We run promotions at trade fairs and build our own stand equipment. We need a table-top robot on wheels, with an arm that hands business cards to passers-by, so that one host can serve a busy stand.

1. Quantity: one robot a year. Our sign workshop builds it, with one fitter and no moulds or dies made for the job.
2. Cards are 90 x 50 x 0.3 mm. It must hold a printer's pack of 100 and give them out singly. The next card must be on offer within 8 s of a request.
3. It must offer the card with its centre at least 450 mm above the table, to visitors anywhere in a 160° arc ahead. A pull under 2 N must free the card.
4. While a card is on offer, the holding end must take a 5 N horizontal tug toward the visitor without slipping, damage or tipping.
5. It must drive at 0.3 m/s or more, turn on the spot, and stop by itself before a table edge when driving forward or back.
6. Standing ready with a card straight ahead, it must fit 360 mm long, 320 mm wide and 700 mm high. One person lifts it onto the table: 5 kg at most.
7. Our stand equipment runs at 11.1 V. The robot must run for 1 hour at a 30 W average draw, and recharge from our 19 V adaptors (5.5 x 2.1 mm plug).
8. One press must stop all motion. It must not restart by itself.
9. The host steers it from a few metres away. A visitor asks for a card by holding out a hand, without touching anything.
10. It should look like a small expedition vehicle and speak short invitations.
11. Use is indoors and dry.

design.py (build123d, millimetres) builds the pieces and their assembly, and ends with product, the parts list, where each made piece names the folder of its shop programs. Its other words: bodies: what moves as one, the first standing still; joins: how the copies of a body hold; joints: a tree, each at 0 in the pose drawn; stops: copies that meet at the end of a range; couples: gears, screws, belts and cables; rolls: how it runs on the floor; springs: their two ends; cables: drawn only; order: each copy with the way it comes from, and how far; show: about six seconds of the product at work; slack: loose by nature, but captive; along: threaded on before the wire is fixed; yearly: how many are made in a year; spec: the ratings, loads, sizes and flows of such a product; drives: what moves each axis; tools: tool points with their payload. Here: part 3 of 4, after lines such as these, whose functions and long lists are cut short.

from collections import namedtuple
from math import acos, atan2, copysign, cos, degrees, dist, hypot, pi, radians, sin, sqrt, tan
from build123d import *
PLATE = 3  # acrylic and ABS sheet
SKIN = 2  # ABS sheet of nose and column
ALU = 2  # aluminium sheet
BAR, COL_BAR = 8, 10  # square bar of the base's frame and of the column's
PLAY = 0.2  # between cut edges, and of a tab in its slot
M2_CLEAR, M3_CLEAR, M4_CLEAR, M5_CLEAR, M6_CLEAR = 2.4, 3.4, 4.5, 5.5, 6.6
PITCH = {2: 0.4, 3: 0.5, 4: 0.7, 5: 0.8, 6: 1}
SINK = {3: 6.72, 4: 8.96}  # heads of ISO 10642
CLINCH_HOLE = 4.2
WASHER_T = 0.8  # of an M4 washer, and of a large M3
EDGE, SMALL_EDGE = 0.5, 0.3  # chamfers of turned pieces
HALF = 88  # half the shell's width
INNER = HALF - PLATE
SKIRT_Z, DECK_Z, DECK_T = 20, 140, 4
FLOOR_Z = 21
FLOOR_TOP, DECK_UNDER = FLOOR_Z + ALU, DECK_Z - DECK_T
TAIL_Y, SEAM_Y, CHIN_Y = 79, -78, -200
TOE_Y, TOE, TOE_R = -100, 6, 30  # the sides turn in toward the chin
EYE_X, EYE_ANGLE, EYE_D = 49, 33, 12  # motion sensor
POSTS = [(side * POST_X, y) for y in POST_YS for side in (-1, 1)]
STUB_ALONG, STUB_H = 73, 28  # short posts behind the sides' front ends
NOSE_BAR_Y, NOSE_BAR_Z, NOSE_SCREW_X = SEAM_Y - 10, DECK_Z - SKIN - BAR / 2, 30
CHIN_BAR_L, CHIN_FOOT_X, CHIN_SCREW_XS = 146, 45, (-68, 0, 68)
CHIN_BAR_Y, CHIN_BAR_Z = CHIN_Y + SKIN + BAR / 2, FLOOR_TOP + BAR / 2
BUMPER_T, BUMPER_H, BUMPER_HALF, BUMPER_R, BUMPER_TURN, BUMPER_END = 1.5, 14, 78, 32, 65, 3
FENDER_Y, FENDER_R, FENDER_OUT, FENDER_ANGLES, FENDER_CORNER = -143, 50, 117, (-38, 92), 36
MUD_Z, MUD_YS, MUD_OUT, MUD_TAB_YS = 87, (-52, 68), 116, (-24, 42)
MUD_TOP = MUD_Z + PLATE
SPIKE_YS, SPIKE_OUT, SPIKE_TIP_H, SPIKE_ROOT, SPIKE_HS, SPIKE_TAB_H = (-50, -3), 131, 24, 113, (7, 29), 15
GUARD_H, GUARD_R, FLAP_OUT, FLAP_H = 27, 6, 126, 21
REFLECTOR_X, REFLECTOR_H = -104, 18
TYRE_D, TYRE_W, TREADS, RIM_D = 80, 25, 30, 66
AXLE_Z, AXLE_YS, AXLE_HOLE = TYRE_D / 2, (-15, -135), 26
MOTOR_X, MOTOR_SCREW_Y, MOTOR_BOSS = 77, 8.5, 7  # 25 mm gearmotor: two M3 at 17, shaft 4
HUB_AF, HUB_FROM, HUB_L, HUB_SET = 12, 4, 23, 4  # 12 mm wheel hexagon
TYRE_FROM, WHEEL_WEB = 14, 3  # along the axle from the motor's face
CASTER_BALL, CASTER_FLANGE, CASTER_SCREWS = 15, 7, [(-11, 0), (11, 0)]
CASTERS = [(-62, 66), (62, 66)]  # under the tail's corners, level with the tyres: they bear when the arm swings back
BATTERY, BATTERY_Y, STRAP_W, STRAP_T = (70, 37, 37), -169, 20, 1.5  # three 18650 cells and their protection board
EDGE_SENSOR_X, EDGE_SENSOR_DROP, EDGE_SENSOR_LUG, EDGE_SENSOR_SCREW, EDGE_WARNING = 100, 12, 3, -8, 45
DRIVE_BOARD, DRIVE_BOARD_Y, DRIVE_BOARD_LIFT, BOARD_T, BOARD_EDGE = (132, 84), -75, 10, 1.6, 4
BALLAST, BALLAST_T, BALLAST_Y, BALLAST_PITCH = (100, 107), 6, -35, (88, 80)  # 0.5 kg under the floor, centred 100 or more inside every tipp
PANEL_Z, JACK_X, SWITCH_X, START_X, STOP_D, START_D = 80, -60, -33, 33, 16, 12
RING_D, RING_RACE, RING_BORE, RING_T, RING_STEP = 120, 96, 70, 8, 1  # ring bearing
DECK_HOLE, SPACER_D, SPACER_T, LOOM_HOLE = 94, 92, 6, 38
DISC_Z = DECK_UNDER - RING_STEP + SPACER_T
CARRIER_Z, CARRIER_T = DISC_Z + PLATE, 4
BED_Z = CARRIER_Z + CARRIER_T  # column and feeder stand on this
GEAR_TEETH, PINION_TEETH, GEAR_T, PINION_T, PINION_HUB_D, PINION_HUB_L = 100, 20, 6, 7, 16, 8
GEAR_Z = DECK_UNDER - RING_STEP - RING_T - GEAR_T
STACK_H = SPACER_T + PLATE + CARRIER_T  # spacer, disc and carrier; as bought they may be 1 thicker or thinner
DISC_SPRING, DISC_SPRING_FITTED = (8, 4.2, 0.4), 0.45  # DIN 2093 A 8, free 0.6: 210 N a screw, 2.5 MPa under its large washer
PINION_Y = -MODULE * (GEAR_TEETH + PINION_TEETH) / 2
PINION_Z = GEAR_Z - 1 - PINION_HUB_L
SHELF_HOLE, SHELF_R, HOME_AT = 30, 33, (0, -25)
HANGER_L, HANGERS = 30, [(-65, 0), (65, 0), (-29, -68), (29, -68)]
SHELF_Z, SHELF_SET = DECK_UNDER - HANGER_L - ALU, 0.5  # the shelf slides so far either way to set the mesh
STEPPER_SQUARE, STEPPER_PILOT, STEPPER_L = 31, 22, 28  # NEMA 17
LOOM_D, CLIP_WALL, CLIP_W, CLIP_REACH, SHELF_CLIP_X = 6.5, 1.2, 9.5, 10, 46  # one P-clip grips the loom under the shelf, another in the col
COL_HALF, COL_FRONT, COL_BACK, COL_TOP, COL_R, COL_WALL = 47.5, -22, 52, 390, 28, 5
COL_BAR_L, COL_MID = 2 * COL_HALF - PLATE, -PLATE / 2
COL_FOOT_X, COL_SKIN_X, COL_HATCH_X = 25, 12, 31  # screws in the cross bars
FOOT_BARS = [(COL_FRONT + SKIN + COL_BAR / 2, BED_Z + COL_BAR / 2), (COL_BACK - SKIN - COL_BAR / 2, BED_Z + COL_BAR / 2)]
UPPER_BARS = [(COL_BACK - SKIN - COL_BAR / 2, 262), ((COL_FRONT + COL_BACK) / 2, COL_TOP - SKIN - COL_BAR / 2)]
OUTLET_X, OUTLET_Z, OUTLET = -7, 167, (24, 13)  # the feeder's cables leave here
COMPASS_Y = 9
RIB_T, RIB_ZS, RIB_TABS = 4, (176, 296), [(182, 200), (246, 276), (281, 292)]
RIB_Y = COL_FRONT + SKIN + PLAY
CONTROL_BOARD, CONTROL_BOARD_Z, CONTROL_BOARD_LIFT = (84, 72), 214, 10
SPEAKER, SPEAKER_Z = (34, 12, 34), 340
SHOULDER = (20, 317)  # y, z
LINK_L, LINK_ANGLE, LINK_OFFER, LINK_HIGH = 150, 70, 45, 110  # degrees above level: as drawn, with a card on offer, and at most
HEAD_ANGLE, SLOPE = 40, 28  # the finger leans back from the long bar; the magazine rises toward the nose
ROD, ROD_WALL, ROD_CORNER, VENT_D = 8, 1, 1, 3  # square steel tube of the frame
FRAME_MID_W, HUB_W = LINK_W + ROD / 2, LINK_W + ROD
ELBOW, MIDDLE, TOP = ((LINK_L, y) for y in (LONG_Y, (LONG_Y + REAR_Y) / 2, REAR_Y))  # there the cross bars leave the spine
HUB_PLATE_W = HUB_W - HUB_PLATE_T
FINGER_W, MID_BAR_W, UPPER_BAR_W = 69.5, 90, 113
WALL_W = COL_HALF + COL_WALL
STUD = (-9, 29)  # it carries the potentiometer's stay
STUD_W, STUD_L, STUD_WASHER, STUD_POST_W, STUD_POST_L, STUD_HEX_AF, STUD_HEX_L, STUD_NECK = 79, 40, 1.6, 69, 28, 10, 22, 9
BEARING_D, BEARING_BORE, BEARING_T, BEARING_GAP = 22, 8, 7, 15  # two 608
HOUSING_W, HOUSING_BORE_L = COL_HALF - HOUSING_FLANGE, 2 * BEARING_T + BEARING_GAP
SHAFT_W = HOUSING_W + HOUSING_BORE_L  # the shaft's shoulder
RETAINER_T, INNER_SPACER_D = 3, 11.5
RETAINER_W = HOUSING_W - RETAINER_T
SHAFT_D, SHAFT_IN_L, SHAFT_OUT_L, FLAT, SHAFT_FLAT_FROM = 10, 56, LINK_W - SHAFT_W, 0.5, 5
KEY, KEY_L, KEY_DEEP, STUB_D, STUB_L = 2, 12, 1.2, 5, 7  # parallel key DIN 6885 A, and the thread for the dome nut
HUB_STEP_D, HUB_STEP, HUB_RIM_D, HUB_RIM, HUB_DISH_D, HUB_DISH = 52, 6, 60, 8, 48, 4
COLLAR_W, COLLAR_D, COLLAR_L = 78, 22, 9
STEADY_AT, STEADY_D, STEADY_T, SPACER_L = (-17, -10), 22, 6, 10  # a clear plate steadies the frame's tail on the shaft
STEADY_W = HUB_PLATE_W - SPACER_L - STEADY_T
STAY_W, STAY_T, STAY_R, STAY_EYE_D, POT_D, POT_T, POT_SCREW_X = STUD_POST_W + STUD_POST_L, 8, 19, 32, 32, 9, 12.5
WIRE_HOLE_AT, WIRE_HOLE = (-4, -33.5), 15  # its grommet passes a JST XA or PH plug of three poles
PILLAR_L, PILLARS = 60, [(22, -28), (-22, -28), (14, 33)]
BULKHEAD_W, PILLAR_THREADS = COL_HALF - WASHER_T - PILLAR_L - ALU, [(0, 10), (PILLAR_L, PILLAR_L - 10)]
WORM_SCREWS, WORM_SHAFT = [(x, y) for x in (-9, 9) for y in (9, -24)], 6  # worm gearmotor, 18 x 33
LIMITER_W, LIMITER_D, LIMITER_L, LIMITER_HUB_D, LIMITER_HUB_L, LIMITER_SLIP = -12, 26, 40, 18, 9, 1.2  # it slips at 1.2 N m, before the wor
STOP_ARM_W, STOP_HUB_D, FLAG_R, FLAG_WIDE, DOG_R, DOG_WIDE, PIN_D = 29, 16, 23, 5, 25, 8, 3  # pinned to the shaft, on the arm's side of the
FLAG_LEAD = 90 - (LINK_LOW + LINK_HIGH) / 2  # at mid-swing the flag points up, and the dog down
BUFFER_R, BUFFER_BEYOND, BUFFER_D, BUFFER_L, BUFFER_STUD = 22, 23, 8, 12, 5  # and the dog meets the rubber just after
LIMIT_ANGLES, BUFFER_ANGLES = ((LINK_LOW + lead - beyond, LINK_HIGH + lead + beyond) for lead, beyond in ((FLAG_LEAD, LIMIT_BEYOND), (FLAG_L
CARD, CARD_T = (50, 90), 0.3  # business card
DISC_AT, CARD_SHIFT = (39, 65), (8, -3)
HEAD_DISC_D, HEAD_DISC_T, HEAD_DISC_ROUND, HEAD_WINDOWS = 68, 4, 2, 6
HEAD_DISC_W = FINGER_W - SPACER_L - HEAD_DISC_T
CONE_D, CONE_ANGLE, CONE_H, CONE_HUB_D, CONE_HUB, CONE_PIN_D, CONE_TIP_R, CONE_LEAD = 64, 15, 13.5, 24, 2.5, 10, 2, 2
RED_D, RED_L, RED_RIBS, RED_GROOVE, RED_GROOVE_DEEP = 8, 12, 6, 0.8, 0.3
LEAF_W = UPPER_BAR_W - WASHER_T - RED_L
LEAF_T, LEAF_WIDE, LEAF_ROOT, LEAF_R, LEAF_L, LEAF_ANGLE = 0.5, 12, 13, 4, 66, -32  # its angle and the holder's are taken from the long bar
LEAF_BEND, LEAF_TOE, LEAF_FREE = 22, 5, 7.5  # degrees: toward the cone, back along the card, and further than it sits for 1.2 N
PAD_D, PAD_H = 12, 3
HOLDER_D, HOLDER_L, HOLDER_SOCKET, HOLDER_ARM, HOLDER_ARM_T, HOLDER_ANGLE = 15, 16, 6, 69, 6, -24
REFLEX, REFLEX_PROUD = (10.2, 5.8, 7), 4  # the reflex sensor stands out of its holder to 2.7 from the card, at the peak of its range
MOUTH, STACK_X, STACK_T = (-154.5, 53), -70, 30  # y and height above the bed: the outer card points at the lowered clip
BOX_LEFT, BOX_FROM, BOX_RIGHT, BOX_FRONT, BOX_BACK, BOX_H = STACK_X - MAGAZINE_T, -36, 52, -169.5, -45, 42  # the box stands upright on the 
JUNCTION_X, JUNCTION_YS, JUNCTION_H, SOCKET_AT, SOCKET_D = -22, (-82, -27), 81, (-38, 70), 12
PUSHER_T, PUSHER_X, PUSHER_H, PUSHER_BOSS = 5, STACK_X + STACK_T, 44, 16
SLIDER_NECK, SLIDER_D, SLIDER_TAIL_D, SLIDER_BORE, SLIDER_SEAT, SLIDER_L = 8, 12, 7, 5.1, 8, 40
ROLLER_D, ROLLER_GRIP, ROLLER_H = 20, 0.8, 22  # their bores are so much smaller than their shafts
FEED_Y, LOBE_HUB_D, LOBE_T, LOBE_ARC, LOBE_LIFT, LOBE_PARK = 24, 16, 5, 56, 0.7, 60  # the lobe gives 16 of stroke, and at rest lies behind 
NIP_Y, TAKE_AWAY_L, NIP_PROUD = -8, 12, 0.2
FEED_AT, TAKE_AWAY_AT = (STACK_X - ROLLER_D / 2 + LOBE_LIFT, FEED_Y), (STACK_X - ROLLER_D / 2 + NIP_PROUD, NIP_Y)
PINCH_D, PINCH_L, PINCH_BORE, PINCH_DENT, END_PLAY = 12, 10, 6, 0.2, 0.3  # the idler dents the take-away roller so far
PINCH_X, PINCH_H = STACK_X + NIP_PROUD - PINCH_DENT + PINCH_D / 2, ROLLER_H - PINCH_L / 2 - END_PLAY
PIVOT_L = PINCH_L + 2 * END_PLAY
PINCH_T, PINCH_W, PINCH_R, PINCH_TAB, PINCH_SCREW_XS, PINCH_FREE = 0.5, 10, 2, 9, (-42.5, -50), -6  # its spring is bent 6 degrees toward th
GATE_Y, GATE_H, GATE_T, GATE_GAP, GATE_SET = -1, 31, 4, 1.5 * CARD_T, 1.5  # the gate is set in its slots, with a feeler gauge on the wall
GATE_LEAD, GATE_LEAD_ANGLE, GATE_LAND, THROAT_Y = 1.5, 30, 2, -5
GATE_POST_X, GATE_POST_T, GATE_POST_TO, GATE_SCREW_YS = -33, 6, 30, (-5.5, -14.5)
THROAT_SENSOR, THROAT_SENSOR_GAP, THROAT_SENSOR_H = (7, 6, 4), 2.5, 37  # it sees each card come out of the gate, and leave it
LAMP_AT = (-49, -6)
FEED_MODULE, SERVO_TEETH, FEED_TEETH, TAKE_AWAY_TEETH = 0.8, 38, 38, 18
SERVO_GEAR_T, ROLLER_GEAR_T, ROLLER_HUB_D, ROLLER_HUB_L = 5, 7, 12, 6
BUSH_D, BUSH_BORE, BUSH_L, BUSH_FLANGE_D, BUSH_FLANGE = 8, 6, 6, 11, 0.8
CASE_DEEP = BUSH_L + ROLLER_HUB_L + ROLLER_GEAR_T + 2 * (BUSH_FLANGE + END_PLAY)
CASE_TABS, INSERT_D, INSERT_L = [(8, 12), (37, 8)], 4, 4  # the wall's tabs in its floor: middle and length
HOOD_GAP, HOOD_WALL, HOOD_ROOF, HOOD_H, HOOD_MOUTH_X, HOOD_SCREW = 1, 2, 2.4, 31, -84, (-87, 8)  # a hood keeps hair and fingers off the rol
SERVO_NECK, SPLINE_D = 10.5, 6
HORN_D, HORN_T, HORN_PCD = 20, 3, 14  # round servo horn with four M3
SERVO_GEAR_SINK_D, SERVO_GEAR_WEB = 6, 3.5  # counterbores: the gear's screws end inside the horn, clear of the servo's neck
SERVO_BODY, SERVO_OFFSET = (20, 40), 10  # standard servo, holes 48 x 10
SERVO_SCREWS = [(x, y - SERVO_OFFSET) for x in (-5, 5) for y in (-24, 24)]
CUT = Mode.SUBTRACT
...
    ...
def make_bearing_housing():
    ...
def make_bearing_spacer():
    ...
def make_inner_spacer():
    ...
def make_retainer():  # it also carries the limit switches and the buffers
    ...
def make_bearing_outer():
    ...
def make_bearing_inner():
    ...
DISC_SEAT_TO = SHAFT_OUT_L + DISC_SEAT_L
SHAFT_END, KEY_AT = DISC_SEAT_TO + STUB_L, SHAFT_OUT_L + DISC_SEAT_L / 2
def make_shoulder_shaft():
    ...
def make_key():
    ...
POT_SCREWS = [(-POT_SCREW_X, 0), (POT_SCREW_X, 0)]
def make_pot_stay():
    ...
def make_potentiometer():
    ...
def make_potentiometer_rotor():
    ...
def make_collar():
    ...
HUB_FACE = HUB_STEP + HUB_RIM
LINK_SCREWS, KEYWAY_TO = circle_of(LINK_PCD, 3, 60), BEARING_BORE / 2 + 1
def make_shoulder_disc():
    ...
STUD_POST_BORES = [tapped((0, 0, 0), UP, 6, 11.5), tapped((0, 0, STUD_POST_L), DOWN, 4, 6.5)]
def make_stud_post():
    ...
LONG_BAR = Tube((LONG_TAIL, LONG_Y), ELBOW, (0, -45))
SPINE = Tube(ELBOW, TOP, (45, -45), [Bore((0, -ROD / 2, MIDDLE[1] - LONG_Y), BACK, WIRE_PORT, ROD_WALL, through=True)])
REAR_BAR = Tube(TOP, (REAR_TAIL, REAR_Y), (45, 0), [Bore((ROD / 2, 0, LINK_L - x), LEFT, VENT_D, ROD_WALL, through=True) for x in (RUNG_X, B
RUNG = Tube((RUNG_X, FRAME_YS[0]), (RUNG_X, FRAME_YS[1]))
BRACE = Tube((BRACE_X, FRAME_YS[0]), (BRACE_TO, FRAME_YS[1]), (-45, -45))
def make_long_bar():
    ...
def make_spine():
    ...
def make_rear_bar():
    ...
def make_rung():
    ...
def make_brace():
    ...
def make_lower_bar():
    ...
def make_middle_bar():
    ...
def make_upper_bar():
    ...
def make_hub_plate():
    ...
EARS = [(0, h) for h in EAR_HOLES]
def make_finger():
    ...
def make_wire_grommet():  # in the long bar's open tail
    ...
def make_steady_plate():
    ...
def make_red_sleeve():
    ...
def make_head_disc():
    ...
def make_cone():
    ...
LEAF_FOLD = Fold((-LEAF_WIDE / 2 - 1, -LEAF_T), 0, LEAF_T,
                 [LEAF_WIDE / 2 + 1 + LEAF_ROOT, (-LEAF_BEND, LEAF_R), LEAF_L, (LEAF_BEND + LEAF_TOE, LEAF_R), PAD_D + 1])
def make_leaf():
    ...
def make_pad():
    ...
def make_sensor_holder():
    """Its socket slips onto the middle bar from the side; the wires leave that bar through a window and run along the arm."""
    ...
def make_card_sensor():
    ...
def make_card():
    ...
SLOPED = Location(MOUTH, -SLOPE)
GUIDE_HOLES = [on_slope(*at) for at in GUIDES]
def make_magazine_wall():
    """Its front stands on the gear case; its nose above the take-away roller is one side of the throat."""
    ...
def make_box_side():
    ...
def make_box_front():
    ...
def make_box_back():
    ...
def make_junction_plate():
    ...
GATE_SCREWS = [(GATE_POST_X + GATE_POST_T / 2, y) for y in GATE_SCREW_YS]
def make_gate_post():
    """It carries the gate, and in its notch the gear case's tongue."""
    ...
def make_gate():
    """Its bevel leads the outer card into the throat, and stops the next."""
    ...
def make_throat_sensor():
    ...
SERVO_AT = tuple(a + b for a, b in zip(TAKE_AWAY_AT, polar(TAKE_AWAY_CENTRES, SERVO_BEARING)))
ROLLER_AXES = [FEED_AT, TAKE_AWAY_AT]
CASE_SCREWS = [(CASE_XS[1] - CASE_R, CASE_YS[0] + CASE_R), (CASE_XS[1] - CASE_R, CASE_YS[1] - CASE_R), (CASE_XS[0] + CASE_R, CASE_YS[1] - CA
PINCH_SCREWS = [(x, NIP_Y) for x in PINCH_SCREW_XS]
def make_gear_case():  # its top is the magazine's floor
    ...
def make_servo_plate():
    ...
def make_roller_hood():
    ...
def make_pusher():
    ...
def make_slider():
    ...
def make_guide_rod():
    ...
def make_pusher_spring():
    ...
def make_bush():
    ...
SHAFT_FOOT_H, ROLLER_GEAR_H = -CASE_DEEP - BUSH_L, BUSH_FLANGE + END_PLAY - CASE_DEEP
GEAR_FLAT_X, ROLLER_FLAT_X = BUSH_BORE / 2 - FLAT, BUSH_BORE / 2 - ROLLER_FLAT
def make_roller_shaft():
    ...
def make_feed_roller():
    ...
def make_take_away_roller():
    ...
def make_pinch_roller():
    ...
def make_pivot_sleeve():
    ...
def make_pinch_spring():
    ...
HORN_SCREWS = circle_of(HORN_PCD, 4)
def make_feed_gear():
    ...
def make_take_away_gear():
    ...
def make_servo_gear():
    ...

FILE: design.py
def make_servo():
    """Its flange bears on Z = 0; the output points down."""
    x, y = SERVO_BODY[0] / 2, SERVO_BODY[1] / 2
    with BuildPart() as servo:
        block(-x, x, -y - SERVO_OFFSET, y - SERVO_OFFSET, -7.5, 27)
        fillet(servo.edges().filter_by(Axis.Z), 1.5)
        block(-x + 1, x - 1, -y - SERVO_OFFSET - 7.5, y - SERVO_OFFSET + 7.5, 0, 2.5)
        barrel(13, PLAY - SERVO_NECK, -7.5)
        barrel(SPLINE_D + 0.1, -SERVO_NECK, 0, CUT)
        barrel(M3_CLEAR + 0.6, 0, 2.5, CUT, SERVO_SCREWS)
    return servo.part


HORN_FACE = -SERVO_NECK - HORN_T


def make_servo_output():
    with BuildPart() as output:
        barrel(SPLINE_D + 0.04, -SERVO_NECK, 0)
        barrel(HORN_D, HORN_FACE, -SERVO_NECK)
        barrel(5.5, HORN_FACE - 2, HORN_FACE)  # the horn's own screw
        barrel(3, HORN_FACE, -SERVO_NECK, CUT, HORN_SCREWS)
    return output.part


def make_card_stack():
    with BuildPart() as stack:
        Box(STACK_T, *CARD[::-1], align=Align.MIN)
    return stack.part


def make_feeder_socket():
    with BuildPart() as socket:
        barrel(15, 0, 2)
        barrel(SOCKET_D, -10, 0)
        barrel(9, -14, -10)
        barrel(9, -4, 2, CUT)
    return socket.part


def make_feeder_plug():
    with BuildPart() as plug:
        barrel(10.5, 2, 13)
        chamfer(plug.edges().group_by(Axis.Z)[-1], 1)
        barrel(9.04, -4, 2)
    return plug.part


def make_hand_sensor():
    """It looks up, and calls for a card when a hand is held over the box."""
    with BuildPart() as sensor:
        block(0, 22, -5, 5, -4, 4)
        fillet(sensor.edges().filter_by(Axis.X), 1)
        barrel(5, 4, 5.5, at=[(6, 0), (16, 0)])
    return sensor.part


def make_ready_lamp():
    with BuildPart() as lamp:
        barrel(6, 0, 5)
        fillet(lamp.edges().group_by(Axis.Z)[-1], 2.5)
    return lamp.part


# ================================================================ standard parts
def make_screw(standard, d, length):
    head_d, head_h = {"ISO4762": {2: (3.8, 2), 3: (5.5, 3), 5: (8.5, 5)}, "ISO7380": {3: (5.7, 1.65), 4: (7.6, 2.2)},
                      "ISO10642": {3: (SINK[3], 0), 4: (SINK[4], 0)}}.get(standard, {}).get(d, (d, 0))
    r, rim = d / 2, head_d / 2
    head = {"ISO4762": [(r, 0), (rim, 0), (rim, 0.9 * head_h), (0.9 * rim, head_h)],
            "ISO7380": [(r, 0), (rim, 0), (rim, 0.15 * head_h), (0.85 * rim, 0.5 * head_h), (0.5 * rim, head_h)],
            "ISO10642": [(r, r - rim), (rim, 0)]}.get(standard, [(r, 0)])
    with BuildPart() as screw:
        revolve(half_section([(0, -length), (0.76 * r, -length), (r, 0.12 * d - length), *head, (0, head_h)]), Axis.Z)
        if standard != "ROD":
            hexagon({"ISO4762": 0.75, "ISO4026": 0.5}.get(standard, 0.62) * d, head_h - 0.35 * d, head_h, CUT)
    return screw.part


def make_nut(d, across_flats, height):
    with BuildPart() as nut:
        hexagon(across_flats, 0, height)
        barrel(d, 0, height, CUT)
    return nut.part


def make_dome_nut():
    with BuildPart() as nut:
        barrel(7.6, 4, 10)
        fillet(nut.edges().group_by(Axis.Z)[-1], 3.6)
        hexagon(8, 0, 4)
        barrel(5, 0, 6, CUT)
    return nut.part


def make_nylon_nut(d):
    across_flats, body, height = {4: (7, 3.2, 5), 5: (8, 4.7, 6.2)}[d]  # ISO 10511
    with BuildPart() as nut:
        hexagon(across_flats, 0, body)
        barrel(0.9 * across_flats, body, height)
        barrel(d, 0, height, CUT)
    return nut.part


def make_insert():
    with BuildPart() as insert:
        barrel(INSERT_D, -INSERT_L, 0)
        barrel(3, -INSERT_L, 0, CUT)
    return insert.part


def make_pillar():
    with BuildPart() as pillar:
        hexagon(5.5, 0, PILLAR_L)
        for z0, z1 in PILLAR_THREADS:
            barrel(3, z0, z1, CUT)
    return pillar.part


def make_pin():
    with BuildPart() as pin:
        barrel(PIN_D, 0, STOP_HUB_D)
        chamfer(pin.edges().filter_by(GeomType.CIRCLE), SMALL_EDGE)
    return pin.part


def make_clinch_stud(d, length):
    with BuildPart() as stud:
        barrel(d, 0, length)
        chamfer(stud.edges().group_by(Axis.Z)[-1], EDGE)
    return stud.part


# ================================================================ where things stand
def arm(w, at=(0, 0), angle=0):
    """A place beside the column: `at` is forward and up from the shoulder, Z points outward."""
    return place((-w, SHOULDER[0] - at[0], SHOULDER[1] + at[1]), LEFT, FRONT) * Rot(Z=angle)


def across(x, z=BED_Z):
    """A feeder plate that runs fore and aft."""
    return place((x, 0, z), RIGHT, BACK)


def facing(y, z=BED_Z):
    """A plate that faces forward, with its back at y."""
    return place((0, y, z), FRONT, RIGHT)


def on(base, points, z=0, flip=False):
    return [base * Pos(x, y, z) * Rot(X=180 * flip) for x, y in points]


def world(location, *point):
    return [round(v, 3) for v in (location * Pos(*point)).position]


def in_frame(tube):
    heading = bearing_of(tube.start, tube.end)
    return LINK * place((*tube.start, FRAME_MID_W), (*polar(1, heading), 0), (*polar(1, heading + 90), 0))


def in_mesh(at, teeth, other_at, other_teeth, other_turn):
    """The turn of a gear that puts its gap on the other's tooth."""
    line = bearing_of(other_at, at)
    return (line + 180 - (180 - (line - other_turn) * other_teeth) / teeth) % (360 / teeth)


HERE, FLIP = Location(), Rot(X=180)
LINK = arm(0, angle=LINK_ANGLE)
HEAD = LINK * Pos(*ELBOW) * Rot(Z=HEAD_ANGLE - 90)
COLUMN = arm(0)
STOP_ARM = LINK * Rot(Z=FLAG_LEAD) * Pos(Z=STOP_ARM_W)
STOP_PIN = STOP_ARM * Pos(0, -STOP_HUB_D / 2, ROD / 2) * Rot(X=-90)
RADIAL = Rot(Y=90)  # a set screw that comes in along X
WHEELS = [place((side * MOTOR_X, y, AXLE_Z), (side, 0, 0), UP) for y in AXLE_YS for side in (-1, 1)]
PINION = Pos(0, PINION_Y, SHELF_Z) * Rot(Z=180 / PINION_TEETH)

LOOM_CLIPS = [Pos(SHELF_CLIP_X, 0, SHELF_Z) * FLIP, place((COL_MID + COL_SKIN_X, FOOT_BARS[0][0] + COL_BAR / 2, FOOT_BARS[0][1]), BACK, LEFT)]
MAGAZINE = Pos(0, MOUTH[0], BED_Z + MOUTH[1]) * Rot(X=-SLOPE)
SERVO_TURN = in_mesh(SERVO_AT, SERVO_TEETH, FEED_AT, FEED_TEETH, LOBE_PARK)
FEED_ROLLER = MAGAZINE * Pos(*FEED_AT) * Rot(Z=LOBE_PARK)
TAKE_AWAY = MAGAZINE * Pos(*TAKE_AWAY_AT) * Rot(Z=in_mesh(TAKE_AWAY_AT, TAKE_AWAY_TEETH, SERVO_AT, SERVO_TEETH, SERVO_TURN))
SERVO = MAGAZINE * Pos(*SERVO_AT, SHAFT_FOOT_H) * FLIP
SERVO_GEAR = SERVO * Rot(Z=-SERVO_TURN)
PINCH = MAGAZINE * Pos(PINCH_X, NIP_Y, PINCH_H)
THROAT = MAGAZINE * Pos(STACK_X - THROAT_SENSOR_GAP, THROAT_Y, THROAT_SENSOR_H)
LAMP = MAGAZINE * Pos(*LAMP_AT, GATE_H + GATE_T)
CONE_TIP = HEAD * Pos(*DISC_AT, HEAD_DISC_W + HEAD_DISC_T + CONE_H)
CARD_PLACE = CONE_TIP * Rot(Y=-CONE_ANGLE) * Pos(*CARD_SHIFT)  # the card lies flat on the cone's flank
LEAF = LINK * Pos(*TOP, LEAF_W) * Rot(Z=LEAF_ANGLE)
LEAF_END = fold_edges(LEAF_FOLD, 0)[-1] @ 0
PAD = LEAF * Pos(LEAF_END.X, 0, LEAF_END.Y) * Rot(Y=-LEAF_TOE) * Pos(PAD_D / 2) * FLIP
HOLDER = LINK * Pos(*MIDDLE, MID_BAR_W + HOLDER_SOCKET - HOLDER_L)
CARD_SENSOR = HOLDER * Rot(Z=HOLDER_ANGLE) * Pos(HOLDER_ARM, 0, -REFLEX_PROUD)
POT = arm(STAY_W) * Rot(Y=180)
SOCKET = across(JUNCTION_X + PLATE) * Pos(*SOCKET_AT)
HAND_SENSOR = Pos(JUNCTION_X + PLATE, JUNCTION_YS[0] + 7, BED_Z + BOX_H - 4)
CONTROL = place((COL_MID, RIB_Y + RIB_T + CONTROL_BOARD_LIFT, CONTROL_BOARD_Z), BACK, LEFT)
DRIVE = Pos(0, DRIVE_BOARD_Y, FLOOR_Z + DRIVE_BOARD_LIFT)
REAR = place((0, TAIL_Y, 0), BACK, RIGHT)


def standoff(length):
    return {"bought": f"hexagon standoff M3x{length}, tapped through", "material": "aluminium 6061-T6", "grams": round(length * 0.055, 1),
            "threads": [{"male": False, "d": 3, "pitch": 0.5, "from": [0, 0, 0], "to": [0, 0, length]}]}


def male(d, pitch, z0, z1):
    return [{"male": True, "d": d, "pitch": pitch, "from": [0, 0, z0], "to": [0, 0, z1]}]


def female(d, points, z0, z1):
    return [{"male": False, "d": d, "pitch": PITCH[d], "from": [x, y, z0], "to": [x, y, z1]} for x, y in points]


BAR_ENDS = [from_shoulder(*bar) for bar in FOOT_BARS + UPPER_BARS]
WASHER_SIZES = {("ISO7089", 3): (7, 3.2, 0.5), ("ISO7089", 4): (9, 4.3, WASHER_T), ("ISO7089", 5): (10, 5.3, 1),
                ("ISO7093", 3): (9, 3.2, WASHER_T), ("ISO7093", 4): (12, 4.3, 1), ("ISO7093", 5): (15, 5.3, 1.2)}
# Each washer: standard, diameter, and the places of its copies. The large ones keep the plastics under 8 MPa, with M3 tightened to 0.25 N m and M4 to 0.6;
# the turret's four screws are tightened until their disc springs are nearly flat.
WASHERS = {
    "Stop washer": ("ISO7089", 5, on(HERE, STOP_SCREWS, SHELF_Z + ALU)),
    "Turret washer": ("ISO7093", 4, on(HERE, TURRET_SCREWS, BED_Z)),
    "Gear washer": ("ISO7093", 4, on(HERE, TURRET_SCREWS, GEAR_Z, True)),
    "Foot washer": ("ISO7093", 3, on(HERE, FOOT_SCREWS, CARRIER_Z, True)),
    "Arm wall washer": ("ISO7093", 3, on(COLUMN, BAR_ENDS, WALL_W)),
    "Column wall washer": ("ISO7093", 3, on(COLUMN, BAR_ENDS, -COL_HALF, True)),
    "Housing washer": ("ISO7093", 3, on(COLUMN, HOUSING_SCREWS, WALL_W)),
    "Pillar washer": ("ISO7093", 3, on(COLUMN, PILLARS, WALL_W) + on(COLUMN, PILLARS, COL_HALF, True)),
    "Stay washer": ("ISO7093", 4, on(COLUMN, [STUD], STAY_W + STAY_T)),
    "Steady washer": ("ISO7093", 3, on(LINK, [STEADY_AT], STEADY_W, True)),
    "Leaf washer": ("ISO7089", 4, [LEAF * Pos(Z=RED_L)]),
    "Disc washer": ("ISO7093", 5, [LINK * Pos(Z=HUB_W + HUB_FACE - HUB_DISH)]),
    "Ear washer": ("ISO7093", 3, on(HEAD, EARS, HEAD_DISC_W, True)),
    "Gate washer": ("ISO7089", 3, on(MAGAZINE, GATE_SCREWS, GATE_H + GATE_T)),
    "Case washer": ("ISO7089", 3, on(MAGAZINE, CASE_SCREWS, SHAFT_FOOT_H, True)),
    "Pinch washer": ("ISO7089", 4, [PINCH * Pos(Z=PIVOT_L)]),
}


def on_washers(name):
    *size, places = WASHERS[name]
    return [where * Pos(Z=WASHER_SIZES[tuple(size)][2]) for where in places]


TURRET_HEAD_Z = BED_Z + WASHER_SIZES["ISO7093", 4][2] + DISC_SPRING_FITTED
# Each screw: standard, diameter, length, and the places of its copies. Those whose heads bear on bare acrylic only locate, and are nipped up to 0.1 N m.
# These, the screws on large washers, set screws, studs and the screws of ballast, wheels, motors, frame, leaf and servo gear go in with a threadlocker that is safe on plastics.
SCREWS = {
    "Ballast screw": ("ISO7380", 3, 8, on(HERE, BALLAST_FEET, FLOOR_TOP)),
    "Bracket screw": ("ISO7380", 3, 8, on(HERE, BRACKET_FEET, FLOOR_Z, True)),
    "Motor screw": ("ISO7380", 3, 6, [w * Pos(0, side * MOTOR_SCREW_Y, ALU) for w in WHEELS for side in (-1, 1)]),
    "Hub set screw": ("ISO4026", 3, 4, [w * Pos(2 - FLAT + 4, 0, HUB_FROM + HUB_SET) * RADIAL for w in WHEELS]),
    "Wheel screw": ("ISO7380", 4, 10, [w * Pos(Z=HUB_FROM + HUB_L + WHEEL_WEB) for w in WHEELS]),
    "Caster screw": ("ISO7380", 3, 8, on(HERE, CASTER_FEET, FLOOR_TOP)),
    "Edge sensor screw": ("ISO7380", 3, 8, on(HERE, EDGE_SENSOR_FEET, FLOOR_Z - EDGE_SENSOR_LUG, True)),
    "Floor screw": ("ISO7380", 3, 10, on(HERE, FRAME_FEET, FLOOR_Z, True)),
    "Side screw": ("ISO7380", 3, 10, [p for side in (-1, 1) for p in [place((side * HALF, y, z), (side, 0, 0)) for y, z in SIDE_SCREWS] + [toed(side, STUB_ALONG, STUB_SCREW_Z)]]),
    "Rear screw": ("ISO7380", 3, 10, [place((x, TAIL_Y, z), BACK) for x, z in REAR_SCREWS]),
    "Nose screw": ("ISO7380", 3, 10, on(HERE, [(side * NOSE_SCREW_X, NOSE_BAR_Y) for side in (-1, 1)], DECK_Z)),
    "Bumper screw": ("ISO7380", 3, 10, [place((x, CHIN_Y - BUMPER_T, CHIN_BAR_Z), FRONT) for x in CHIN_SCREW_XS]),
    "Deck screw": ("ISO7380", 3, 10, on(HERE, POSTS, DECK_Z)),
    "Drive board screw": ("ISO7380", 3, 6, on(DRIVE, board_holes(DRIVE_BOARD), BOARD_T)),
    "Ring screw": ("ISO10642", 4, 12, on(HERE, RING_SCREWS, DECK_Z)),
    "Hanger screw": ("ISO10642", 3, 10, on(HERE, HANGERS, DECK_Z)),
    "Shelf screw": ("ISO7380", 3, 8, on(HERE, HANGERS, SHELF_Z, True)),
    "Stepper screw": ("ISO7380", 3, 6, on(HERE, STEPPER_SCREWS, SHELF_Z + ALU)),
    "Home switch screw": ("ISO4762", 2, 6, on(HERE, [HOME_AT], SHELF_Z, True)),
    "Pinion set screw": ("ISO4026", 3, 5, [PINION * Pos(2.5 - FLAT + 5, 0, PINION_Z - SHELF_Z + PINION_HUB_L / 2) * RADIAL]),
    "Turret screw": ("ISO7380", 4, 35, on(HERE, [at for at in TURRET_SCREWS if at != LONG_SCREW], TURRET_HEAD_Z)),
    "Long turret screw": ("ISO7380", 4, 40, on(HERE, [LONG_SCREW], TURRET_HEAD_Z)),
    "Clip screw": ("ISO7380", 3, 8, [clip * Pos(Z=2 * CLIP_WALL) for clip in LOOM_CLIPS]),
    "Stop screw": ("ISO4762", 5, 10, on_washers("Stop washer")),
    "Home screw": ("ISO7380", 3, 12, on(HERE, [HOME_AT], GEAR_Z + GEAR_T)),
    "Foot screw": ("ISO7380", 3, 14, on_washers("Foot washer")),
    "Arm wall screw": ("ISO7380", 3, 14, on_washers("Arm wall washer")),
    "Column wall screw": ("ISO7380", 3, 12, on_washers("Column wall washer")),
    "Skin screw": ("ISO7380", 3, 8, [place((x, COL_BACK, z), BACK) for x, z in SKIN_SCREWS]),
    "Hatch screw": ("ISO7380", 3, 8, [place((x, COL_BACK, z), BACK) for x, z in HATCH_SCREWS]),
    "Rib screw": ("ISO10642", 3, 8, on(facing(RIB_Y, 0), CONTROL_BOARD_FEET)),
    "Control board screw": ("ISO7380", 3, 6, on(CONTROL, board_holes(CONTROL_BOARD), BOARD_T)),
    "Housing screw": ("ISO7380", 3, 12, on_washers("Housing washer")),
    "Pillar screw": ("ISO7380", 3, 14, on(COLUMN, PILLARS, WALL_W + WASHER_T)),
    "Bulkhead screw": ("ISO7380", 3, 8, on(COLUMN, PILLARS, BULKHEAD_W, True)),
    "Worm motor screw": ("ISO7380", 3, 6, on(COLUMN, WORM_SCREWS, BULKHEAD_W + ALU)),
    "Limit switch screw": ("ISO4762", 2, 8, on(COLUMN, LIMIT_SCREWS, HOUSING_W)),
    "Stay screw": ("ISO7380", 4, 14, on_washers("Stay washer")),
    "Potentiometer screw": ("ISO7380", 3, 14, on(COLUMN, POT_SCREWS, STAY_W + STAY_T)),
    "Stud": ("ROD", 6, STUD_L, on(COLUMN, [STUD], STUD_W)),
    "Collar set screw": ("ISO4026", 4, 6, [LINK * Pos(SHAFT_D / 2 - FLAT + 6, 0, COLLAR_W + COLLAR_L / 2) * RADIAL]),
    "Link screw": ("ISO7380", 3, 8, on(LINK, LINK_SCREWS, HUB_PLATE_W, True)),
    "Steady screw": ("ISO7380", 3, 25, on_washers("Steady washer")),
    "Leaf screw": ("ISO7380", 4, 20, [LEAF * Pos(Z=-LEAF_T) * FLIP]),
    "Ear screw": ("ISO7380", 3, 20, on_washers("Ear washer")),
    "Left rod screw": ("ISO7380", 3, 10, on(across(BOX_LEFT), GUIDE_HOLES, 0, True)),
    "Right rod screw": ("ISO7380", 3, 8, on(across(BOX_RIGHT), GUIDE_HOLES, PLATE)),
    "Gate screw": ("ISO7380", 3, 12, on_washers("Gate washer")),
    "Case screw": ("ISO7380", 3, 12, on_washers("Case washer")),
    "Hood screw": ("ISO4762", 3, 35, on(MAGAZINE, [HOOD_SCREW], HOOD_H)),
    "Pinch spring screw": ("ISO7380", 3, 6, on(MAGAZINE, PINCH_SCREWS, PINCH_T)),
    "Pinch screw": ("ISO7380", 4, 20, on_washers("Pinch washer")),
    "Servo screw": ("ISO7380", 3, 8, on(SERVO, SERVO_SCREWS, 2.5)),
    "Servo gear screw": ("ISO7380", 3, 6, on(SERVO_GEAR, HORN_SCREWS, HORN_FACE - SERVO_GEAR_WEB, True)),
    "Roller set screw": ("ISO4026", 3, 3, [shaft * Pos(GEAR_FLAT_X + 3, 0, ROLLER_GEAR_H + ROLLER_HUB_L / 2) * RADIAL for shaft in (FEED_ROLLER, TAKE_AWAY)]),
}


def copies_of(shape, places):
    return [where * shape for where in places]


def screws(name):
    *size, places = SCREWS[name]
    return copies_of(make_screw(*size), places)


def washers(name):
    *size, places = WASHERS[name]
    return copies_of(ring(*WASHER_SIZES[tuple(size)]), places)


if __name__ == "__main__":
    m3_nut, m6_nut = make_nut(3, 5.5, 2.4), make_nut(6, 10, 5.2)
    assembly = Compound(children=[
        Pos(Z=FLOOR_Z) * make_floor(),  # Floor-1
        Pos(0, BALLAST_Y, FLOOR_Z - BALLAST_T) * make_ballast(),  # Ballast-1
        *copies_of(make_post(), on(HERE, POSTS, FLOOR_TOP)),  # Post
        *copies_of(make_stub_post(), [Pos(p) * Rot(Z=-side * TOE) for side, p in zip((-1, 1), STUB_FEET)]),  # Stub post
        place((-INNER, NOSE_BAR_Y, NOSE_BAR_Z), RIGHT, BACK) * make_nose_bar(),  # Nose bar-1
        place((-CHIN_BAR_L / 2, CHIN_BAR_Y, CHIN_BAR_Z), RIGHT, BACK) * make_chin_bar(),  # Chin bar-1
        HERE * make_left_side(),  # Left side-1
        HERE * make_right_side(),  # Right side-1
        facing(TAIL_Y, 0) * make_rear_panel(),  # Rear panel-1
        Pos(Z=DECK_UNDER) * make_deck(),  # Deck-1
        HERE * make_nose(),  # Nose-1
        Pos(0, CHIN_Y, SKIRT_Z) * make_bumper(),  # Bumper-1
        Pos(0, FENDER_Y, AXLE_Z) * make_left_fender(),  # Left fender-1
        Pos(0, FENDER_Y, AXLE_Z) * make_right_fender(),  # Right fender-1
        *copies_of(make_mudguard(), [place((-HALF, 0, MUD_Z), UP, BACK), place((HALF, 0, MUD_TOP), DOWN, BACK)]),  # Mudguard
        *copies_of(make_spike(), [place((side * HALF, y + PLATE * (side > 0), MUD_TOP), (0, -side, 0), (side, 0, 0)) for side in (-1, 1) for y in SPIKE_YS]),  # Spike
        Pos(-HALF, SPIKE_YS[0] + PLATE, MUD_TOP + FLAP_H) * make_left_guard(),  # Left guard-1
        place((HALF, SPIKE_YS[1], MUD_TOP), FRONT, RIGHT) * make_right_guard(),  # Right guard-1
        facing(SPIKE_YS[0], MUD_TOP) * Pos(REFLECTOR_X, REFLECTOR_H) * make_reflector(),  # Reflector-1
        *copies_of(make_motor_bracket(), [Pos(side * MOTOR_X, y, FLOOR_TOP) * Rot(Z=90 - 90 * side) for y in AXLE_YS for side in (-1, 1)]),  # Motor bracket
        *copies_of(m3_nut, on(HERE, BRACKET_FEET, FLOOR_TOP + ALU)),  # Bracket nut
        *copies_of(make_wheel_motor(), WHEELS),  # Wheel motor
        *copies_of(make_wheel_motor_shaft(), WHEELS),  # Wheel motor shaft
        *copies_of(make_wheel_hub(), [w * Pos(Z=HUB_FROM) * Rot(Z=-90) for w in WHEELS]),  # Wheel hub
        *copies_of(make_rim(), [w * Rot(Z=-90) for w in WHEELS]),  # Rim
        *copies_of(make_tyre(), [w * Rot(Z=180 / TREADS) for w in WHEELS]),  # Tyre
        *copies_of(make_caster(), on(HERE, CASTERS, FLOOR_Z)),  # Caster
        *copies_of(make_caster_ball(), on(HERE, CASTERS, FLOOR_Z - CASTER_DROP)),  # Caster ball
        Pos(0, BATTERY_Y, FLOOR_TOP) * make_battery(),  # Battery-1
        Pos(0, BATTERY_Y, FLOOR_TOP) * make_battery_strap(),  # Battery strap-1
        *copies_of(make_edge_sensor(), EDGE_SENSORS),  # Edge sensor
        *copies_of(m3_nut, on(HERE, EDGE_SENSOR_FEET, FLOOR_TOP)),  # Edge sensor nut
        on_nose(EYE_X, EYE_ANGLE) * make_motion_sensor(),  # Motion sensor-1
        *copies_of(ring(CLINCH_HOLE, 3, DRIVE_BOARD_LIFT), on(HERE, DRIVE_BOARD_FEET, FLOOR_Z)),  # Board standoff
        DRIVE * make_drive_board(),  # Drive board-1
        REAR * Pos(SWITCH_X, -PANEL_Z) * make_main_switch(),  # Main switch-1
        REAR * Pos(0, -PANEL_Z) * make_stop_button(),  # Stop button-1
        REAR * Pos(0, -PANEL_Z, -PLATE - 4) * make_nut(STOP_D, 19, 4),  # Stop button nut-1
        REAR * Pos(START_X, -PANEL_Z) * make_start_button(),  # Start button-1
        REAR * Pos(START_X, -PANEL_Z, -PLATE - 3) * make_nut(START_D, 14, 3),  # Start button nut-1
        REAR * Pos(JACK_X, -PANEL_Z) * make_charging_socket(),  # Charging socket-1
        REAR * Pos(JACK_X, -PANEL_Z, -PLATE - 4) * make_nut(8, 13, 4),  # Socket nut-1
        Pos(Z=DECK_UNDER - RING_T) * make_outer_ring(),  # Outer ring-1
        Pos(Z=GEAR_Z + GEAR_T) * make_inner_ring(),  # Inner ring-1
        *copies_of(make_nut(3, 5.5, HANGER_L), on(HERE, HANGERS, SHELF_Z + ALU)),  # Hanger
        Pos(Z=SHELF_Z) * make_motor_shelf(),  # Motor shelf-1
        *copies_of(make_nylon_nut(5), on(HERE, STOP_SCREWS, SHELF_Z, True)),  # Stop nut
        Pos(Z=SHELF_Z) * grommet(SHELF_HOLE, SHELF_HOLE, ALU),  # Loom grommet-1
        Pos(*HOME_AT, SHELF_Z + ALU) * make_home_switch(),  # Home switch-1
        Pos(0, PINION_Y, SHELF_Z) * make_stepper(),  # Stepper-1
        PINION * make_stepper_shaft(),  # Stepper shaft-1
        PINION * Pos(Z=PINION_Z - SHELF_Z) * make_pinion(),  # Pinion-1
        Pos(Z=GEAR_Z) * make_turret_gear(),  # Turret gear-1
        *copies_of(make_nut(4, 7, 3.2), on_washers("Gear washer")),  # Turret nut
        *copies_of(make_disc_spring(), on_washers("Turret washer")),  # Disc spring
        *copies_of(make_loom_clip(), LOOM_CLIPS),  # Loom clip
        Pos(SHELF_CLIP_X, 0, SHELF_Z + ALU) * m3_nut,  # Clip nut-1
        *copies_of(make_turret_sleeve(), on(HERE, TURRET_SCREWS, BED_Z - STACK_H)),  # Turret sleeve
        Pos(Z=DISC_Z - SPACER_T) * make_spacer_ring(),  # Spacer ring-1
        Pos(Z=DISC_Z) * make_graduated_disc(),  # Graduated disc-1
        Pos(Z=CARRIER_Z) * make_carrier(),  # Carrier-1
        *copies_of(make_column_bar(), [place((-COL_HALF, y, z), RIGHT, BACK) for y, z in FOOT_BARS + UPPER_BARS]),  # Column bar
        arm(COL_HALF) * make_arm_wall(),  # Arm wall-1
        arm(COL_HALF, WIRE_HOLE_AT) * grommet(WIRE_HOLE, WIRE_HOLE, COL_WALL),  # Wall grommet-1
        arm(-COL_HALF) * make_column_wall(),  # Column wall-1
        facing(RIB_Y + RIB_T) * make_rib(),  # Rib-1
        *copies_of(make_nut(3, 5.5, CONTROL_BOARD_LIFT), on(CONTROL, board_holes(CONTROL_BOARD), -CONTROL_BOARD_LIFT)),  # Board pillar
        CONTROL * make_control_board(),  # Control board-1
        facing(RIB_Y + 1 + SPEAKER[1], SPEAKER_Z) * Pos(COL_HALF - PLATE - SPEAKER[0] / 2) * make_speaker(),  # Speaker-1
        Pos(Z=BED_Z) * make_column_skin(),  # Column skin-1
        facing(COL_BACK) * make_hatch(),  # Hatch-1
        facing(COL_FRONT + SKIN, OUTLET_Z) * Pos(OUTLET_X) * grommet(*OUTLET, SKIN),  # Outlet grommet-1
        Pos(0, COMPASS_Y, COL_TOP) * make_compass(),  # Compass-1
        Pos(0, COMPASS_Y, COL_TOP) * make_compass_dial(),  # Compass dial-1
        arm(HOUSING_W) * make_bearing_housing(),  # Bearing housing-1
        *copies_of(make_bearing_outer(), [arm(HOUSING_W), arm(SHAFT_W - BEARING_T)]),  # Bearing outer
        *copies_of(make_bearing_inner(), [arm(HOUSING_W), arm(SHAFT_W - BEARING_T)]),  # Bearing inner
        arm(HOUSING_W + BEARING_T) * make_bearing_spacer(),  # Bearing spacer-1
        LINK * Pos(Z=HOUSING_W + BEARING_T) * make_inner_spacer(),  # Inner spacer-1
        arm(RETAINER_W) * make_retainer(),  # Retainer-1
        *copies_of(make_pillar(), on(COLUMN, PILLARS, BULKHEAD_W + ALU)),  # Pillar
        arm(BULKHEAD_W) * make_bulkhead(),  # Bulkhead-1
        arm(BULKHEAD_W) * make_worm_motor(),  # Worm motor-1
        LINK * Pos(Z=BULKHEAD_W) * Rot(Z=180) * make_worm_motor_shaft(),  # Worm motor shaft-1
        *copies_of(make_limit_switch(), [arm(RETAINER_W, at, a) * FLIP for at, a in zip(LIMIT_SCREWS, LIMIT_ANGLES)]),  # Limit switch
        *copies_of(make_clinch_stud(BUFFER_STUD, RETAINER_T + BUFFER_L), on(COLUMN, BUFFERS, HOUSING_W, True)),  # Buffer stud
        *copies_of(make_buffer(), on(COLUMN, BUFFERS, RETAINER_W, True)),  # Buffer
        LINK * Pos(Z=LIMITER_W) * make_torque_limiter(),  # Torque limiter-1
        STOP_ARM * make_stop_arm(),  # Stop arm-1
        STOP_PIN * make_pin(),  # Stop arm pin-1
        LINK * Pos(Z=SHAFT_W) * make_shoulder_shaft(),  # Shoulder shaft-1
        LINK * Pos(Z=SHAFT_W) * make_key(),  # Key-1
        arm(STAY_W) * make_pot_stay(),  # Potentiometer stay-1
        POT * make_potentiometer(),  # Potentiometer-1
        LINK * Pos(Z=STAY_W - POT_T) * make_potentiometer_rotor(),  # Potentiometer rotor-1

        LINK * Pos(Z=COLLAR_W) * make_collar(),  # Collar-1
        LINK * Pos(Z=HUB_W) * make_shoulder_disc(),  # Shoulder disc-1
        *copies_of(make_dome_nut(), on_washers("Disc washer")),  # Dome nut
        LINK * Pos(Z=HUB_PLATE_W) * make_hub_plate(),  # Hub plate-1
        in_frame(LONG_BAR) * make_long_bar(),  # Long bar-1
        in_frame(SPINE) * make_spine(),  # Spine-1
        in_frame(REAR_BAR) * make_rear_bar(),  # Rear bar-1
        in_frame(RUNG) * make_rung(),  # Rung-1
        in_frame(BRACE) * make_brace(),  # Brace-1
        LINK * Pos(*STEADY_AT, STEADY_W + STEADY_T) * ring(8, 3.2, SPACER_L),  # Steady spacer-1
        LINK * Pos(Z=STEADY_W) * make_steady_plate(),  # Steady plate-1
        in_frame(LONG_BAR) * make_wire_grommet(),  # Wire grommet-1
        *copies_of(ring(12, 6.4, STUD_WASHER), [arm(COL_HALF, STUD) * FLIP, arm(WALL_W, STUD)]),  # Stud washer
        *copies_of(m6_nut, [arm(COL_HALF - STUD_WASHER, STUD) * FLIP, arm(WALL_W + STUD_WASHER, STUD)]),  # Stud nut
        arm(STUD_POST_W, STUD, 20) * FLIP * make_nut(6, 10, 3.2),  # Lock nut-1
        arm(STUD_POST_W, STUD, 20) * make_stud_post(),  # Stud post-1
        LINK * Pos(*ELBOW, FINGER_W + ROD) * make_lower_bar(),  # Lower bar-1
        LINK * Pos(*MIDDLE, MID_BAR_W) * make_middle_bar(),  # Middle bar-1
        LINK * Pos(*TOP, UPPER_BAR_W) * make_upper_bar(),  # Upper bar-1
        HEAD * Pos(Z=FINGER_W) * make_finger(),  # Finger-1
        *copies_of(ring(8, 3.2, SPACER_L), on(HEAD, EARS, FINGER_W - SPACER_L)),  # Ear spacer
        HEAD * Pos(*DISC_AT, HEAD_DISC_W) * make_head_disc(),  # Head disc-1
        HEAD * Pos(*DISC_AT, HEAD_DISC_W + HEAD_DISC_T) * make_cone(),  # Cone-1
        LEAF * make_red_sleeve(),  # Red sleeve-1
        LEAF * make_leaf(),  # Leaf-1
        PAD * make_pad(),  # Pad-1
        HOLDER * make_sensor_holder(),  # Sensor holder-1
        CARD_SENSOR * make_card_sensor(),  # Card sensor-1
        CARD_PLACE * make_card(),  # Card-1
        across(BOX_LEFT) * make_magazine_wall(),  # Magazine wall-1
        across(BOX_RIGHT) * make_box_side(),  # Box side-1
        facing(BOX_FRONT + PLATE) * make_box_front(),  # Box front-1
        facing(BOX_BACK) * make_box_back(),  # Box back-1
        across(JUNCTION_X) * make_junction_plate(),  # Junction plate-1
        across(GATE_POST_X) * make_gate_post(),  # Gate post-1
        MAGAZINE * Pos(Z=GATE_H) * make_gate(),  # Gate-1
        THROAT * make_throat_sensor(),  # Throat sensor-1
        MAGAZINE * make_gear_case(),  # Gear case-1
        *copies_of(make_insert(), on(MAGAZINE, CASE_SCREWS, -CASE_DEEP, True) + on(MAGAZINE, PINCH_SCREWS + [HOOD_SCREW])),  # Insert
        MAGAZINE * Pos(Z=SHAFT_FOOT_H) * make_servo_plate(),  # Servo plate-1
        *copies_of(make_bush(), on(MAGAZINE, ROLLER_AXES, -BUSH_L) + on(MAGAZINE, ROLLER_AXES, -CASE_DEEP, True)),  # Bush
        MAGAZINE * make_roller_hood(),  # Roller hood-1
        *copies_of(make_guide_rod(), on(across(STACK_X), GUIDE_HOLES)),  # Guide rod
        across(PUSHER_X) * SLOPED * make_pusher(),  # Pusher-1
        across(PUSHER_X) * Pos(*GUIDE_HOLES[0]) * make_slider(),  # Slider-1
        across(PUSHER_X + SLIDER_SEAT) * Pos(*GUIDE_HOLES[0]) * make_pusher_spring(),  # Pusher spring-1
        *copies_of(make_roller_shaft(), [shaft * Pos(Z=SHAFT_FOOT_H) for shaft in (FEED_ROLLER, TAKE_AWAY)]),  # Roller shaft
        FEED_ROLLER * Pos(Z=ROLLER_H - LOBE_T / 2) * make_feed_roller(),  # Feed roller-1
        FEED_ROLLER * Pos(Z=ROLLER_GEAR_H) * make_feed_gear(),  # Feed gear-1
        TAKE_AWAY * Pos(Z=ROLLER_H - TAKE_AWAY_L / 2) * make_take_away_roller(),  # Take-away roller-1
        TAKE_AWAY * Pos(Z=ROLLER_GEAR_H) * make_take_away_gear(),  # Take-away gear-1
        MAGAZINE * Pos(0, NIP_Y) * make_pinch_spring(),  # Pinch spring-1
        PINCH * make_pivot_sleeve(),  # Pivot sleeve-1
        PINCH * Pos(Z=END_PLAY) * make_pinch_roller(),  # Pinch roller-1
        PINCH * Pos(Z=-PINCH_T) * FLIP * Rot(Z=30) * make_nylon_nut(4),  # Pinch nut-1
        SERVO * make_servo(),  # Servo-1
        SERVO_GEAR * make_servo_output(),  # Servo output-1
        SERVO_GEAR * Pos(Z=HORN_FACE - SERVO_GEAR_T) * make_servo_gear(),  # Servo gear-1
        MAGAZINE * Pos(STACK_X) * make_card_stack(),  # Card stack-1
        SOCKET * make_feeder_socket(),  # Feeder socket-1
        SOCKET * Pos(Z=-PLATE - 3) * make_nut(SOCKET_D, 14, 3),  # Feeder socket nut-1
        SOCKET * make_feeder_plug(),  # Feeder plug-1
        HAND_SENSOR * make_hand_sensor(),  # Hand sensor-1
        LAMP * make_ready_lamp(),  # Ready lamp-1
        *washers("Stop washer"),  # Stop washer
        *washers("Turret washer"),  # Turret washer
        *washers("Gear washer"),  # Gear washer
        *washers("Foot washer"),  # Foot washer
        *washers("Arm wall washer"),  # Arm wall washer
        *washers("Column wall washer"),  # Column wall washer
        *washers("Housing washer"),  # Housing washer
        *washers("Pillar washer"),  # Pillar washer
        *washers("Stay washer"),  # Stay washer
        *washers("Steady washer"),  # Steady washer
        *washers("Leaf washer"),  # Leaf washer
        *washers("Disc washer"),  # Disc washer
        *washers("Ear washer"),  # Ear washer
        *washers("Gate washer"),  # Gate washer
        *washers("Case washer"),  # Case washer
        *washers("Pinch washer"),  # Pinch washer
        *screws("Ballast screw"),  # Ballast screw
        *screws("Bracket screw"),  # Bracket screw
        *screws("Motor screw"),  # Motor screw
        *screws("Hub set screw"),  # Hub set screw
        *screws("Wheel screw"),  # Wheel screw
        *screws("Caster screw"),  # Caster screw
        *screws("Edge sensor screw"),  # Edge sensor screw
        *screws("Floor screw"),  # Floor screw
        *screws("Side screw"),  # Side screw
        *screws("Rear screw"),  # Rear screw
        *screws("Nose screw"),  # Nose screw
        *screws("Bumper screw"),  # Bumper screw
        *screws("Deck screw"),  # Deck screw
        *screws("Drive board screw"),  # Drive board screw
        *screws("Ring screw"),  # Ring screw
        *screws("Hanger screw"),  # Hanger screw
        *screws("Shelf screw"),  # Shelf screw
        *screws("Stepper screw"),  # Stepper screw
        *screws("Home switch screw"),  # Home switch screw
        *screws("Pinion set screw"),  # Pinion set screw
        *screws("Turret screw"),  # Turret screw
        *screws("Long turret screw"),  # Long turret screw
        *screws("Clip screw"),  # Clip screw
        *screws("Stop screw"),  # Stop screw
        *screws("Home screw"),  # Home screw
        *screws("Foot screw"),  # Foot screw
        *screws("Arm wall screw"),  # Arm wall screw
        *screws("Column wall screw"),  # Column wall screw
        *screws("Skin screw"),  # Skin screw
        *screws("Hatch screw"),  # Hatch screw
        *screws("Rib screw"),  # Rib screw
        *screws("Control board screw"),  # Control board screw
        *screws("Housing screw"),  # Housing screw
        *screws("Pillar screw"),  # Pillar screw
        *screws("Bulkhead screw"),  # Bulkhead screw
        *screws("Worm motor screw"),  # Worm motor screw
        *screws("Limit switch screw"),  # Limit switch screw
        *screws("Stay screw"),  # Stay screw
        *screws("Potentiometer screw"),  # Potentiometer screw
        *screws("Stud"),  # Stud
        *screws("Collar set screw"),  # Collar set screw
        *screws("Link screw"),  # Link screw
        *screws("Steady screw"),  # Steady screw
        *screws("Leaf screw"),  # Leaf screw
        *screws("Ear screw"),  # Ear screw
        *screws("Left rod screw"),  # Left rod screw
        *screws("Right rod screw"),  # Right rod screw
        *screws("Gate screw"),  # Gate screw
        *screws("Case screw"),  # Case screw
        *screws("Hood screw"),  # Hood screw
        *screws("Pinch spring screw"),  # Pinch spring screw
        *screws("Pinch screw"),  # Pinch screw
        *screws("Servo screw"),  # Servo screw
        *screws("Servo gear screw"),  # Servo gear screw
        *screws("Roller set screw"),  # Roller set screw
    ])


# ================================================================ the product
def made(material, finish, *names, **more):
    return {name: {"folder": name.lower().replace(" ", "_").replace("-", "_"), "material": material, "finish": finish, **more} for name in names}


def unit(bought, **parts):
    return {name.replace("_", " "): {"bought": bought, "finish": finish, "material": material, "grams": grams, **(more[0] if more else {})}
            for name, (finish, material, grams, *more) in parts.items()}


def one(*names):
    return [name if name[-1].isdigit() or name[0] == "@" else f"{name}-1" for name in names]


def each(name, *numbers):
    """Copies 1 to n, or first to last; of a screw or washer, all."""
    first, last = ((1, len((SCREWS | WASHERS)[name][-1])) if not numbers else (1, *numbers)[-2:])
    return [f"{name}-{k}" for k in range(first, last + 1)]


def put(names, way=None, travel=30, **more):
    return {"put": one(*names) if isinstance(names, list) else one(names), **({"from": list(way), "travel": travel} if way else {}), **more}


def way_of(location):
    return [round(v, 4) for v in Plane(location).z_dir]


def drive_in(name, *numbers):
    """Steps that drive screws, or lay washers, along their own axes."""
    length, places, ways = SCREWS[name][2] if name in SCREWS else 10, (SCREWS | WASHERS)[name][-1], {}
    for copy in each(name, *numbers):
        ways.setdefault(tuple(way_of(places[int(copy.rpartition("-")[2]) - 1])), []).append(copy)
    return [put(copies, way, length + 2) for way, copies in ways.items()]


def group(name, *steps):
    return {"group": name, "steps": list(steps)}


def pairs(first, others, how):
    return [[*one(first, other), how] for other in others]


STEEL, AL, BLACK = "mild steel S235", "aluminium 6061-T6", "black plastic"
WHEEL_NAMES = ["rear left wheel", "rear right wheel", "front left wheel", "front right wheel"]
CASTER_NAMES = ["left caster ball", "right caster ball"]
WHEEL_WAYS = [way_of(w) for w in WHEELS]
HEAD_UP, FRAME_ALONG, FRAME_ACROSS = way_of(HEAD * Rot(X=-90)), way_of(in_frame(LONG_BAR)), way_of(in_frame(SPINE))
ABOVE, BELOW = way_of(MAGAZINE), way_of(SERVO)  # the magazine's up and down
FRAME_BARS = ["Long bar", "Spine", "Rear bar", "Rung", "Brace", "Hub plate", "Lower bar", "Middle bar", "Upper bar", "Finger"]

PIECES = {
    **made("aluminium 5052-H32", "aluminium", "Floor", "Motor bracket", "Motor shelf", "Bulkhead", "Retainer", "Bumper"),
    **made("acetal (POM)", "white plastic", "Post", "Stub post", "Nose bar", "Chin bar", "Column bar", "Pinch roller"),
    **made(AL, "aluminium", "Wheel hub", "Bearing housing", "Bearing spacer", "Turret sleeve", "Collar", "Shoulder disc", "Feed gear", "Take-away gear"),
    **made(AL, "#c42a22 paint", "Red sleeve"),
    **made("ABS", BLACK, "Left side", "Right side", "Rear panel", "Left fender", "Right fender", "Mudguard", "Spike"),
    **made("ABS", "#b01414 plastic", "Left guard", "Right guard"),
    **made("ABS", "#b9b9bd plastic", "Deck"),
    **made("acrylic", "#6c7177 plastic", "Graduated disc"),
    **made("acrylic", "white plastic", "Junction plate"),
    **made("ABS", "white plastic", "Rib", "Gate post"),
    **made("acrylic", "#4c9cc8 plastic", "Box front"),
    **made("acrylic", "clear", "Spacer ring", "Carrier", "Arm wall", "Column wall", "Potentiometer stay", "Steady plate", "Head disc", "Cone", "Magazine wall",
           "Box side", "Box back", "Gate", "Servo plate", "Pusher"),
    **made("PETG", "clear", "Gear case", "Roller hood"),
    **made("silicone", "#a9a9a4 rubber", "Feed roller"),
    **made("ABS", "#5585a3 plastic", "Nose"),
    **made("ABS", "#535964 plastic", "Column skin", "Hatch"),
    **made("acetal (POM)", BLACK, "Turret gear", "Servo gear"),
    **made("brass C360", "brass", "Pinion", "Slider"),
    **made("phosphor bronze", "bronze", "Bush"),
    **made("stainless steel 303", "stainless steel", "Pivot sleeve", "Inner spacer", "Guide rod", "Roller shaft"),
    **made("stainless steel 303", "stainless steel", "Shoulder shaft", threads=male(STUB_D, PITCH[STUB_D], SHAFT_END, DISC_SEAT_TO + 1.2)),
    **made("stainless steel 303", "stainless steel", "Stud post", threads=female(6, [(0, 0)], 0, STUD_POST_BORES[0].depth)),
    **made(STEEL, "#5e5e5a paint", "Ballast", "Stop arm", *FRAME_BARS),
    **made("stainless spring steel 301", "stainless steel", "Leaf", "Pinch spring", flexible=True),
    **made("spring steel", "steel", "Pusher spring"),
    **made("PETG", "#1f62a8 plastic", "Sensor holder"),
    **made("FR4", "green plastic", "Drive board", "Control board"),
    **unit("geared DC motor 25 mm 12 V 75:1, 90 rpm, 0.35 N m, 1.3 A at stall",
           Wheel_motor=("zinc steel", STEEL, 85, {"threads": female(3, [(0, -MOTOR_SCREW_Y), (0, MOTOR_SCREW_Y)], 0, -5)}), Wheel_motor_shaft=("steel", "steel C45", 1.9)),
    **unit("robot wheel 80 x 25 with 12 mm hexagon", Rim=(BLACK, "ABS", 20), Tyre=("black rubber", "rubber", 32)),
    **unit("ball castor 15 mm", Caster=(BLACK, "acetal (POM)", 4, {"threads": female(3, CASTER_SCREWS, 0, -CASTER_FLANGE)}), Caster_ball=("white plastic", "acetal (POM)", 2.5)),
    **unit("stepper motor NEMA 17 x 28, 1 A, 0.18 N m",
           Stepper=("black paint", STEEL, 160, {"threads": female(3, corners(STEPPER_SQUARE, STEPPER_SQUARE), 0, -4.5)}), Stepper_shaft=("steel", "steel C45", 5)),
    **unit("worm-geared DC motor 370, 12 V, 10 rpm, 1.0 N m, self-locking, 1.3 A at stall",
           Worm_motor=("zinc steel", "zinc", 150, {"threads": female(3, WORM_SCREWS, 0, -6)}), Worm_motor_shaft=("steel", "steel C45", 6)),
    **unit("continuous-rotation servo 40 x 20 with angle feedback, 5 V, 55 rpm, 0.5 N m at stall, with round metal horn",
           Servo=(BLACK, "ABS", 40), Servo_output=("aluminium", AL, 3.5, {"threads": female(3, HORN_SCREWS, HORN_FACE, -SERVO_NECK)})),
    **unit(f"friction torque limiter 26 x 40 with Oldham coupling and clamp hubs 6 and 8, set to {LIMITER_SLIP} N m", Torque_limiter=("aluminium", AL, 45)),
    **unit("parallel key DIN 6885 A 2 x 2 x 12", Key=("steel", "steel C45", 0.4)),
